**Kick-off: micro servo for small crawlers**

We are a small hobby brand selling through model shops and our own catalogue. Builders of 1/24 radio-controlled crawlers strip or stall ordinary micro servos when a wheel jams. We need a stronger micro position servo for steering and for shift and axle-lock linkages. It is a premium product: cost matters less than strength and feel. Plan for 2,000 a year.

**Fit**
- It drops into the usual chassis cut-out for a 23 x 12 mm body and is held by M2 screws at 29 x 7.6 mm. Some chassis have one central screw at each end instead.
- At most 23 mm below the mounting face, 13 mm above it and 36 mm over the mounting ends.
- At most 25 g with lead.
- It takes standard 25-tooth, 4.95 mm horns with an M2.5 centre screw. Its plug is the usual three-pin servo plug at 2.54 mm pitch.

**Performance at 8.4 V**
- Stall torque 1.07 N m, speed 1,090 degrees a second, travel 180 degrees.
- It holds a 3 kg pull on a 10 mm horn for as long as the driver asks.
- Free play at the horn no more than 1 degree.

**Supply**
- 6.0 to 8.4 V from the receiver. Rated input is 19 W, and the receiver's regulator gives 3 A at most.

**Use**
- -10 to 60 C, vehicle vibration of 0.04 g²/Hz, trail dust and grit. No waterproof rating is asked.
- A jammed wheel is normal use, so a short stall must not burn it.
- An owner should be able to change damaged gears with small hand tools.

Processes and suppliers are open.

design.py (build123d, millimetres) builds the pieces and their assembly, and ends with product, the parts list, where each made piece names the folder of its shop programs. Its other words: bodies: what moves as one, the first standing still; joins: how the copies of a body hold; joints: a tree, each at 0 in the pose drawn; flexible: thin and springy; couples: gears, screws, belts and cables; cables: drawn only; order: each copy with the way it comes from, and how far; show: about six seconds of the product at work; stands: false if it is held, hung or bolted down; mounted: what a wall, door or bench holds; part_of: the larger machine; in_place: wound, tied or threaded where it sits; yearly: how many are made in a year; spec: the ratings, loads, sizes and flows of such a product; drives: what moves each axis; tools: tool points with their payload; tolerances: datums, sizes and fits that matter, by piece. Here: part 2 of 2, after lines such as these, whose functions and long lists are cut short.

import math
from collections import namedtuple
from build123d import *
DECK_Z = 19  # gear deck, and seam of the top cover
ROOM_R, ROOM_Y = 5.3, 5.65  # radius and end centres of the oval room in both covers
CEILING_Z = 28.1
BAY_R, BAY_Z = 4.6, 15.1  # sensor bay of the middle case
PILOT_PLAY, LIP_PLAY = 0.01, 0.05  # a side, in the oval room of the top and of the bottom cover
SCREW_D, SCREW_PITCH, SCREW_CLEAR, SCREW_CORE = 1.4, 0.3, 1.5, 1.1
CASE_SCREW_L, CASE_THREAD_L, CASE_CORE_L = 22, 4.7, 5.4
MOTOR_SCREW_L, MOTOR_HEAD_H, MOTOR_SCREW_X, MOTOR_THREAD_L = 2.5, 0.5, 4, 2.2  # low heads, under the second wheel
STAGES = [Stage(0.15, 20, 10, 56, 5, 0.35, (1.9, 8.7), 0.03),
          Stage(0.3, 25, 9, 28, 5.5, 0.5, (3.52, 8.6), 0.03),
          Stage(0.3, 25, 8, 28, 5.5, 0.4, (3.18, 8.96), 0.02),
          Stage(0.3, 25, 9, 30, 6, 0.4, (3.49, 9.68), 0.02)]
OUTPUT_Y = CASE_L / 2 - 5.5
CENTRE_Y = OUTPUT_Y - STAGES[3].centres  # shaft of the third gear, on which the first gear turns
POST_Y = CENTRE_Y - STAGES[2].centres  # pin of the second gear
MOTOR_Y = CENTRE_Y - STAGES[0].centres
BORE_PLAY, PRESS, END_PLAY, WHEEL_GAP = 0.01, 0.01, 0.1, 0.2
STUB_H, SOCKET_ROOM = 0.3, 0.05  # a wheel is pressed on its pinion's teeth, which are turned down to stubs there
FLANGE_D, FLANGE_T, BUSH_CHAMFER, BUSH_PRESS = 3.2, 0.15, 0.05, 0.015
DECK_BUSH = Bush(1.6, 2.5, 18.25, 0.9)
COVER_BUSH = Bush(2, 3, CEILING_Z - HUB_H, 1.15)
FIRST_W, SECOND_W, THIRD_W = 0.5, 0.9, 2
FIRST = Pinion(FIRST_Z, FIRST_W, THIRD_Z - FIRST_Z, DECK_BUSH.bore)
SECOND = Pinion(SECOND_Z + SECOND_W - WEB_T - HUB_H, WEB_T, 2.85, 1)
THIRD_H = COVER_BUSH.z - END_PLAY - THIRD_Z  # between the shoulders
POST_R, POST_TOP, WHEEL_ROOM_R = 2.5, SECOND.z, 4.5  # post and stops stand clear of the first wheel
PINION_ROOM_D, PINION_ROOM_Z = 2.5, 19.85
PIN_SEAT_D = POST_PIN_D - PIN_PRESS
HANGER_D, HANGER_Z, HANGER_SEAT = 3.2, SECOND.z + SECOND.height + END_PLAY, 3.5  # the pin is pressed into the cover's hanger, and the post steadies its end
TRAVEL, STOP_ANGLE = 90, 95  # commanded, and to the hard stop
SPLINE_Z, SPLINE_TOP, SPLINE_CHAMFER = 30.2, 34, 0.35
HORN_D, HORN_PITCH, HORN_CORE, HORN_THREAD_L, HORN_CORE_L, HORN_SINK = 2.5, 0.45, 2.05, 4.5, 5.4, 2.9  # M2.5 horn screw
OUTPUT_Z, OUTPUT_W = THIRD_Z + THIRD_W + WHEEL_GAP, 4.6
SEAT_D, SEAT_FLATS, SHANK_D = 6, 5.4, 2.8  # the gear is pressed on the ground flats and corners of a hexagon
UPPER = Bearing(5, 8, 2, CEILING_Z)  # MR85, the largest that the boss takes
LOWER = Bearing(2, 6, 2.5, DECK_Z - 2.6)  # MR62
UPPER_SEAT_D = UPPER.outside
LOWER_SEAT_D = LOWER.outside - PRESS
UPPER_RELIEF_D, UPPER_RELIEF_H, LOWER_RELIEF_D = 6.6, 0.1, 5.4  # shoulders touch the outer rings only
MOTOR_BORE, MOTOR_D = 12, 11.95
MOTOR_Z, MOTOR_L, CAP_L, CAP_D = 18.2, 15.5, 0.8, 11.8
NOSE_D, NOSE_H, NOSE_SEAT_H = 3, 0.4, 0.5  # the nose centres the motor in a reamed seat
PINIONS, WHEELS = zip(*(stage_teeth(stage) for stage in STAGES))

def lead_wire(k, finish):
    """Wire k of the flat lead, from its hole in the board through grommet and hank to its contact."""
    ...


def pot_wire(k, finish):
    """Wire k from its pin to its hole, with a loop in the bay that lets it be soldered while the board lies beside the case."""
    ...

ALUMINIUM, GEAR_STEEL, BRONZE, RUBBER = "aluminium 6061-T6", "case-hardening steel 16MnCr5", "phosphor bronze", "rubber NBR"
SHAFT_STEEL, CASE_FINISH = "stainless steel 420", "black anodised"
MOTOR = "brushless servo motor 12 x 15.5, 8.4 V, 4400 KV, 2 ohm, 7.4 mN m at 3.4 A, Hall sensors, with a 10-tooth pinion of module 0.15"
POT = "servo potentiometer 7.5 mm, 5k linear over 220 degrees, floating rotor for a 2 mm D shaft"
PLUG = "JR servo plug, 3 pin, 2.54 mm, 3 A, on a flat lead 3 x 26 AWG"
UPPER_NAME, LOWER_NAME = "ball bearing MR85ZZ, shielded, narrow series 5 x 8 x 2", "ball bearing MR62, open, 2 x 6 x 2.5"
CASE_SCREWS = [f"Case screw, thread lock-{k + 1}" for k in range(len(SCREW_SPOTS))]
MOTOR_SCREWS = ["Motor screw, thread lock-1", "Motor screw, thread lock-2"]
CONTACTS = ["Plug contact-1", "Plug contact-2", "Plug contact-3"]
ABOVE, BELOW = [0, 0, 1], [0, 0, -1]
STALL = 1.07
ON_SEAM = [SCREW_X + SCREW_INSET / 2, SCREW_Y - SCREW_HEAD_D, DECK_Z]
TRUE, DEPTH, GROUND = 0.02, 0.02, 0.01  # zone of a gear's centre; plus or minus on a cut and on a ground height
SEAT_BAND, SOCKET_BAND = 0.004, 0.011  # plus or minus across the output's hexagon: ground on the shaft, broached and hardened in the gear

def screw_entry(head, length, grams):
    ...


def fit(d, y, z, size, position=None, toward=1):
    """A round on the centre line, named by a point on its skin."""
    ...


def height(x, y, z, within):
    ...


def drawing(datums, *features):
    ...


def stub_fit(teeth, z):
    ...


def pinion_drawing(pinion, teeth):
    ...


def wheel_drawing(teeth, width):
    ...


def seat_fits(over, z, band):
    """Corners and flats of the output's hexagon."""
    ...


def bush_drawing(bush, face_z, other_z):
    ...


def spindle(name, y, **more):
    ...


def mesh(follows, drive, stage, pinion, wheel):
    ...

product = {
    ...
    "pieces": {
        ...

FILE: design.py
        "Output shaft": {"folder": "output_shaft", "material": SHAFT_STEEL, "finish": "steel",
                         "threads": [{"male": False, "d": HORN_D, "pitch": HORN_PITCH, "from": [0, 0, SPLINE_TOP], "to": [0, 0, SPLINE_TOP - HORN_THREAD_L]}]},
        "Cover bush": {"folder": "cover_bush", "material": BRONZE, "finish": "bronze"},
        "Deck bush": {"folder": "deck_bush", "material": BRONZE, "finish": "bronze"},
        "Control board": {"folder": "control_board", "material": "FR4", "finish": "green"},
        "Insulating film": {"folder": "insulating_film", "material": "PET", "finish": "#c8821e plastic"},
        "Thermal pad": {"folder": "thermal_pad", "material": "silicone", "finish": "grey rubber"},  # soft gap filler, 3 W/m K
        "Grommet": {"folder": "grommet", "material": RUBBER, "finish": "black rubber"},
        "Motor stator": {"bought": MOTOR, "material": "steel and copper", "finish": "nickel", "grams": 5.1,
                         "threads": [{"male": False, "d": SCREW_D, "pitch": SCREW_PITCH, "from": [x, 0, 0], "to": [x, 0, -MOTOR_THREAD_L]}
                                     for x in (-MOTOR_SCREW_X, MOTOR_SCREW_X)]},
        "Motor end cap": {"bought": MOTOR, "material": "PPS-GF40", "finish": "grey plastic", "grams": 0.3},
        "Motor rotor": {"bought": MOTOR, "material": "steel and neodymium magnet", "finish": "steel", "grams": 2.1},
        "Motor pinion": {"bought": MOTOR, "material": "hardened steel", "finish": "steel", "grams": 0.01},
        "First wheel": {"bought": "stock spur gear, module 0.15, 56 teeth, 0.5 wide, plain bore 2.78 H7, hobbed and hardened",
                        "material": "hardened steel", "finish": "steel", "grams": 0.19},
        "Gear grease": {"bought": "synthetic EP gear grease with MoS2, NLGI 2, -40 to 150 C", "material": "grease", "finish": "dark grey plastic"},
        "Potentiometer body": {"bought": POT, "material": "PBT-GF30", "finish": "green plastic", "grams": 0.35},
        "Potentiometer rotor": {"bought": POT, "material": "acetal (POM)", "finish": "black plastic", "grams": 0.02},
        "Upper bearing inner ring": {"bought": UPPER_NAME, "material": "bearing steel 100Cr6", "finish": "steel", "grams": 0.11},
        "Upper bearing outer ring": {"bought": UPPER_NAME, "material": "bearing steel 100Cr6", "finish": "steel", "grams": 0.14},
        "Lower bearing inner ring": {"bought": LOWER_NAME, "material": "bearing steel 100Cr6", "finish": "steel", "grams": 0.1},
        "Lower bearing outer ring": {"bought": LOWER_NAME, "material": "bearing steel 100Cr6", "finish": "steel", "grams": 0.18},
        "Post pin": {"bought": "hardened and ground pin 0.99 h5 x 7", "material": "bearing steel 100Cr6", "finish": "steel", "grams": 0.04},
        "Case screw, thread lock": screw_entry("pan", CASE_SCREW_L, 0.25),
        "Motor screw, thread lock": screw_entry("low pan", MOTOR_SCREW_L, 0.035),
        "Wire bead": {"bought": "RTV silicone adhesive, neutral cure", "material": "silicone", "finish": "white rubber", "grams": 0.01},
        "Plug housing": {"bought": PLUG, "material": "PA6", "finish": "black plastic", "grams": 0.2},
        "Plug contact": {"bought": PLUG, "material": "brass C260", "finish": "gold", "grams": 0.05},
        "Twist tie": {"bought": "twist tie, plastic-coated wire", "material": "PVC", "finish": "black plastic", "grams": 0.15, "flexible": True},
    },
    "bodies": {
        "case": ["Middle case-1"],
        "output": ["Output shaft-1", "Output gear-1", "Upper bearing inner ring-1", "Lower bearing inner ring-1", "Potentiometer rotor-1"],
        "third gear": ["Third pinion-1", "Third wheel-1"],
        "second gear": ["Second pinion-1", "Second wheel-1"],
        "first gear": ["First pinion-1", "First wheel-1"],
        "motor": ["Motor rotor-1", "Motor pinion-1"],
    },
    "joins": [
        ["First wheel-1", "First pinion-1", "press"],
        ["Second wheel-1", "Second pinion-1", "press"],
        ["Third wheel-1", "Third pinion-1", "press"],
        ["Output gear-1", "Output shaft-1", "press"],
        ["Cover bush-1", "Top cover-1", "press"],
        ["Deck bush-1", "Middle case-1", "press"],
        ["Post pin-1", "Top cover-1", "press"],
        ["Potentiometer rotor-1", "Output shaft-1", "press"],
        ["Lower bearing outer ring-1", "Middle case-1", "press"],
        ["Gear grease-1", "Middle case-1", "rests"],
        ["Potentiometer body-1", "Middle case-1", "glue"],
        ["Control board-1", "Motor end cap-1", "solder"],
        ["Wire bead-1", "Control board-1", "glue"],
        ["Insulating film-1", "Bottom cover-1", "glue"],
        ["Thermal pad-1", "Bottom cover-1", "glue"],  # it clings by its own tack
    ],
    "joints": [
        spindle("output", OUTPUT_Y, range=[-TRAVEL, TRAVEL]),
        spindle("third gear", CENTRE_Y),
        spindle("second gear", POST_Y),
        spindle("first gear", CENTRE_Y),
        spindle("motor", MOTOR_Y),
    ],
    "couples": [
        mesh("third gear", "output", STAGES[3], "Third pinion-1", "Output gear-1"),
        mesh("second gear", "third gear", STAGES[2], "Second pinion-1", "Third wheel-1"),
        mesh("first gear", "second gear", STAGES[1], "First pinion-1", "Second wheel-1"),
        mesh("motor", "first gear", STAGES[0], "Motor pinion-1", "First wheel-1"),
    ],
    # The lasting torque is an estimate.
    "drives": [{"joint": "output", "by": ["Motor stator-1", "Motor rotor-1"], "rated": 0.3, "peak": STALL, "speed": 1090, "brake": False}],
    # The 3 kg pull on a horn at 10 mm; the horn is an accessory, so the load stands on the spline
    "tools": [{"on": "Output shaft-1", "at": [0, OUTPUT_Y, SPLINE_TOP], "payload_kg": 3}],
    # VBAT: 6.0 to 8.4 V from the receiver, on the two black wires of the lead to J1; 2.3 A (19 W) in hard moves, held to 2.95 A by U1, 0.3 A lasting.
    # There is no stop button: cutting the supply stops the servo.
    # +3V3: from regulator U2, 15 mA, for controller U1, the Hall sensors, the thermistor and the potentiometer.
    # Motor: half bridges Q1 to Q6 (5 A) feed its three phase pins in M1; its Hall pins stand in J2 and go to U1. There is no brake.
    # After 2 s of stall it falls back to 0.95 A, the lasting torque, and from 80 C at thermistor R16 further, to nothing at 100 C.
    # Potentiometer: three wires to J3, the wiper to the converter of U1. Command pulse: the pale wire to J1, and through R13 to U1.
    "cables": [
        lead_wire(1, "#9c9ea2 plastic"), lead_wire(0, "black plastic"), lead_wire(-1, "black plastic"),
        pot_wire(1, "red plastic"), pot_wire(0, "yellow plastic"), pot_wire(-1, "black plastic"),
    ],
    "order": [  # the top cover lies open side up in a nest, and every gear goes straight into it
        {"group": "first gear", "steps": [{"put": ["First pinion-1"]}, {"put": ["First wheel-1"], "from": BELOW, "travel": 3}]},
        {"group": "second gear", "steps": [{"put": ["Second pinion-1"]}, {"put": ["Second wheel-1"], "from": BELOW, "travel": 3}]},
        {"group": "third gear", "steps": [{"put": ["Third pinion-1"]}, {"put": ["Third wheel-1"], "from": BELOW, "travel": 6}]},
        {"group": "output", "steps": [{"put": ["Output shaft-1"]}, {"put": ["Output gear-1"], "from": ABOVE, "travel": 13}]},
        {"group": "middle case with motor", "steps": [
            {"put": ["Middle case-1"]},
            {"put": ["Deck bush-1"], "from": ABOVE, "travel": 5},  # each bush is pressed in on a sizing pin, which keeps its bore
            {"put": ["Lower bearing outer ring-1", "Lower bearing inner ring-1"], "from": ABOVE, "travel": 6},
            {"put": ["Motor stator-1", "Motor end cap-1", "Motor rotor-1", "Motor pinion-1"], "from": BELOW, "travel": 14},
            {"put": MOTOR_SCREWS, "from": ABOVE, "travel": 6},
            {"put": ["Gear grease-1"], "from": ABOVE, "travel": 6}]},  # also into the bushes, and on each gear's teeth, bore and ends as it goes in
        {"put": ["Top cover-1"]},
        {"put": ["Cover bush-1", "Post pin-1"], "from": BELOW, "travel": 12},
        {"put": ["Upper bearing outer ring-1", "Upper bearing inner ring-1"], "from": BELOW, "travel": 12},  # shut in between collar and cover
        {"put": ["@output"], "from": BELOW, "travel": 16},
        {"put": ["@third gear"], "from": BELOW, "travel": 14},
        {"put": ["@second gear"], "from": BELOW, "travel": 10},
        {"put": ["@first gear"], "from": BELOW, "travel": 8},
        {"put": ["@middle case with motor"], "from": BELOW, "travel": 9},
        {"put": ["Potentiometer body-1", "Potentiometer rotor-1"], "from": BELOW, "travel": 15},  # already wired to the board
        {"put": ["Grommet-1"], "from": BELOW, "travel": 8},  # it hangs on the lead, which is already soldered to the board
        {"put": ["Control board-1"], "from": BELOW, "travel": 4},
        {"put": ["Wire bead-1"], "in_place": "poured"},
        {"group": "bottom cover with film", "steps": [
            {"put": ["Bottom cover-1"]},
            {"put": ["Insulating film-1"], "from": ABOVE, "travel": 10},
            {"put": ["Thermal pad-1"], "from": ABOVE, "travel": 10}]},
        {"put": ["@bottom cover with film"], "from": BELOW, "travel": 10},
        {"put": CASE_SCREWS, "from": BELOW, "travel": 25},
        {"put": ["Plug housing-1", *CONTACTS], "from": [1, 0, 0], "travel": 15},  # the lead is folded into its hank
        {"put": ["Twist tie-1"], "in_place": "wound"},
    ],
    "show": [
        {"move": {"output": TRAVEL}, "seconds": 1.2},
        {"move": {"output": -TRAVEL}, "seconds": 2},
        {"move": {"output": TRAVEL / 3}, "seconds": 1.2},
        {"move": {"output": -TRAVEL / 3}, "seconds": 0.8},
        {"move": {"output": 0}, "seconds": 0.8},
    ],
    # At their limits the stacks keep 0.02 of their end play, and every mesh a contact ratio over 1.
    "tolerances": {
        "Top cover": drawing(
            [ON_SEAM, [0, OUTPUT_Y, UPPER.z + 1], [0, POST_Y, HANGER_Z + 1]],
            *(fit(2 * ROOM_R, end * ROOM_Y, DECK_Z + 1, "H7", TRUE, end) for end in (-1, 1)),
            fit(UPPER_SEAT_D, OUTPUT_Y, UPPER.z + 1, "H6", TRUE),
            fit(COVER_BUSH.outside, CENTRE_Y, CEILING_Z + 0.5, "H7", TRUE),
            fit(PIN_SEAT_D, POST_Y, HANGER_Z + 1, "H6", TRUE),
            height((UPPER_SEAT_D + UPPER_RELIEF_D) / 4, OUTPUT_Y, UPPER.z + UPPER.width, DEPTH),
            height(0, CENTRE_Y, COVER_BUSH.z + COVER_BUSH.length, DEPTH),
            height(HANGER_D / 3, POST_Y, HANGER_Z, DEPTH)),
        "Middle case": drawing(
            [ON_SEAM, [0, MOTOR_Y + NOSE_D / 2, MOTOR_Z + NOSE_SEAT_H / 2], [0, OUTPUT_Y, LOWER.z + 1]],
            *(fit(2 * (ROOM_R - PILOT_PLAY), end * ROOM_Y, DECK_Z + 1, "h7", TRUE, end) for end in (-1, 1)),
            fit(LOWER_SEAT_D, OUTPUT_Y, LOWER.z + 1, "H6", TRUE),
            fit(DECK_BUSH.outside, CENTRE_Y, MOTOR_Z + 0.4, "H6", TRUE),
            fit(NOSE_D, MOTOR_Y, MOTOR_Z + NOSE_SEAT_H / 2, "H7"),
            fit(MOTOR_BORE, MOTOR_Y, BAY_Z, "H9", toward=-1),
            fit(SECOND.bore, POST_Y, PINION_ROOM_Z + 0.2, "H7", TRUE),
            height((LOWER_SEAT_D + LOWER_RELIEF_D) / 4, OUTPUT_Y, LOWER.z, DEPTH),
            height(POST_R / 2, POST_Y, POST_TOP, DEPTH),
            height(NOSE_D, MOTOR_Y + NOSE_D, MOTOR_Z, 2 * DEPTH)),
        "First pinion": pinion_drawing(FIRST, PINIONS[1]),
        "Second pinion": pinion_drawing(SECOND, PINIONS[2]),
        "Second wheel": wheel_drawing(PINIONS[2], SECOND_W),
        "Third wheel": wheel_drawing(PINIONS[3], THIRD_W),
        "Third pinion": drawing(
            [[1, 0, 0], [(DECK_BUSH.bore - BORE_PLAY) / 2, 0, -1]],
            fit(DECK_BUSH.bore - BORE_PLAY, 0, -1, "h5"), fit(COVER_BUSH.bore - BORE_PLAY, 0, THIRD_H + 0.5, "h5"),
            stub_fit(PINIONS[3], THIRD_W / 2), height(PINIONS[3].root + STUB_H, 0, THIRD_H, GROUND)),
        "Output shaft": drawing(
            [[(LOWER.bore + SHANK_D) / 4, 0, LOWER.z + LOWER.width], [UPPER.bore / 2, 0, UPPER.z + 1]],
            fit(UPPER.bore, 0, UPPER.z + 1, "h5"), fit(LOWER.bore, 0, LOWER.z + 1, "h5"),
            height(0, SEAT_FLATS / 2, UPPER.z - END_PLAY, GROUND), *seat_fits(PRESS, OUTPUT_Z + OUTPUT_W / 2, SEAT_BAND)),
        "Output gear": drawing([[0, SEAT_D / 2, OUTPUT_W / 2], [SEAT_D / 2, 0, 0]], *seat_fits(0, OUTPUT_W / 2, SOCKET_BAND)),
        "Cover bush": bush_drawing(COVER_BUSH, 0, COVER_BUSH.length),
        "Deck bush": bush_drawing(DECK_BUSH, DECK_BUSH.length, DECK_BUSH.length - FLANGE_T),
    },
    "spec": {"grams": 24.5, "volts": 8.4, "watts": 19, "use": "vehicle", "celsius": [-10, 60], "g2_per_hz": 0.04,
             "mates": [["Output shaft-1", "M2.5"]], "loads": [{"joint": "output", "newton_metres": STALL}]},
    "stands": False,
    "mounted": ["Top cover-1"],
    "part_of": "radio-controlled model car",
}
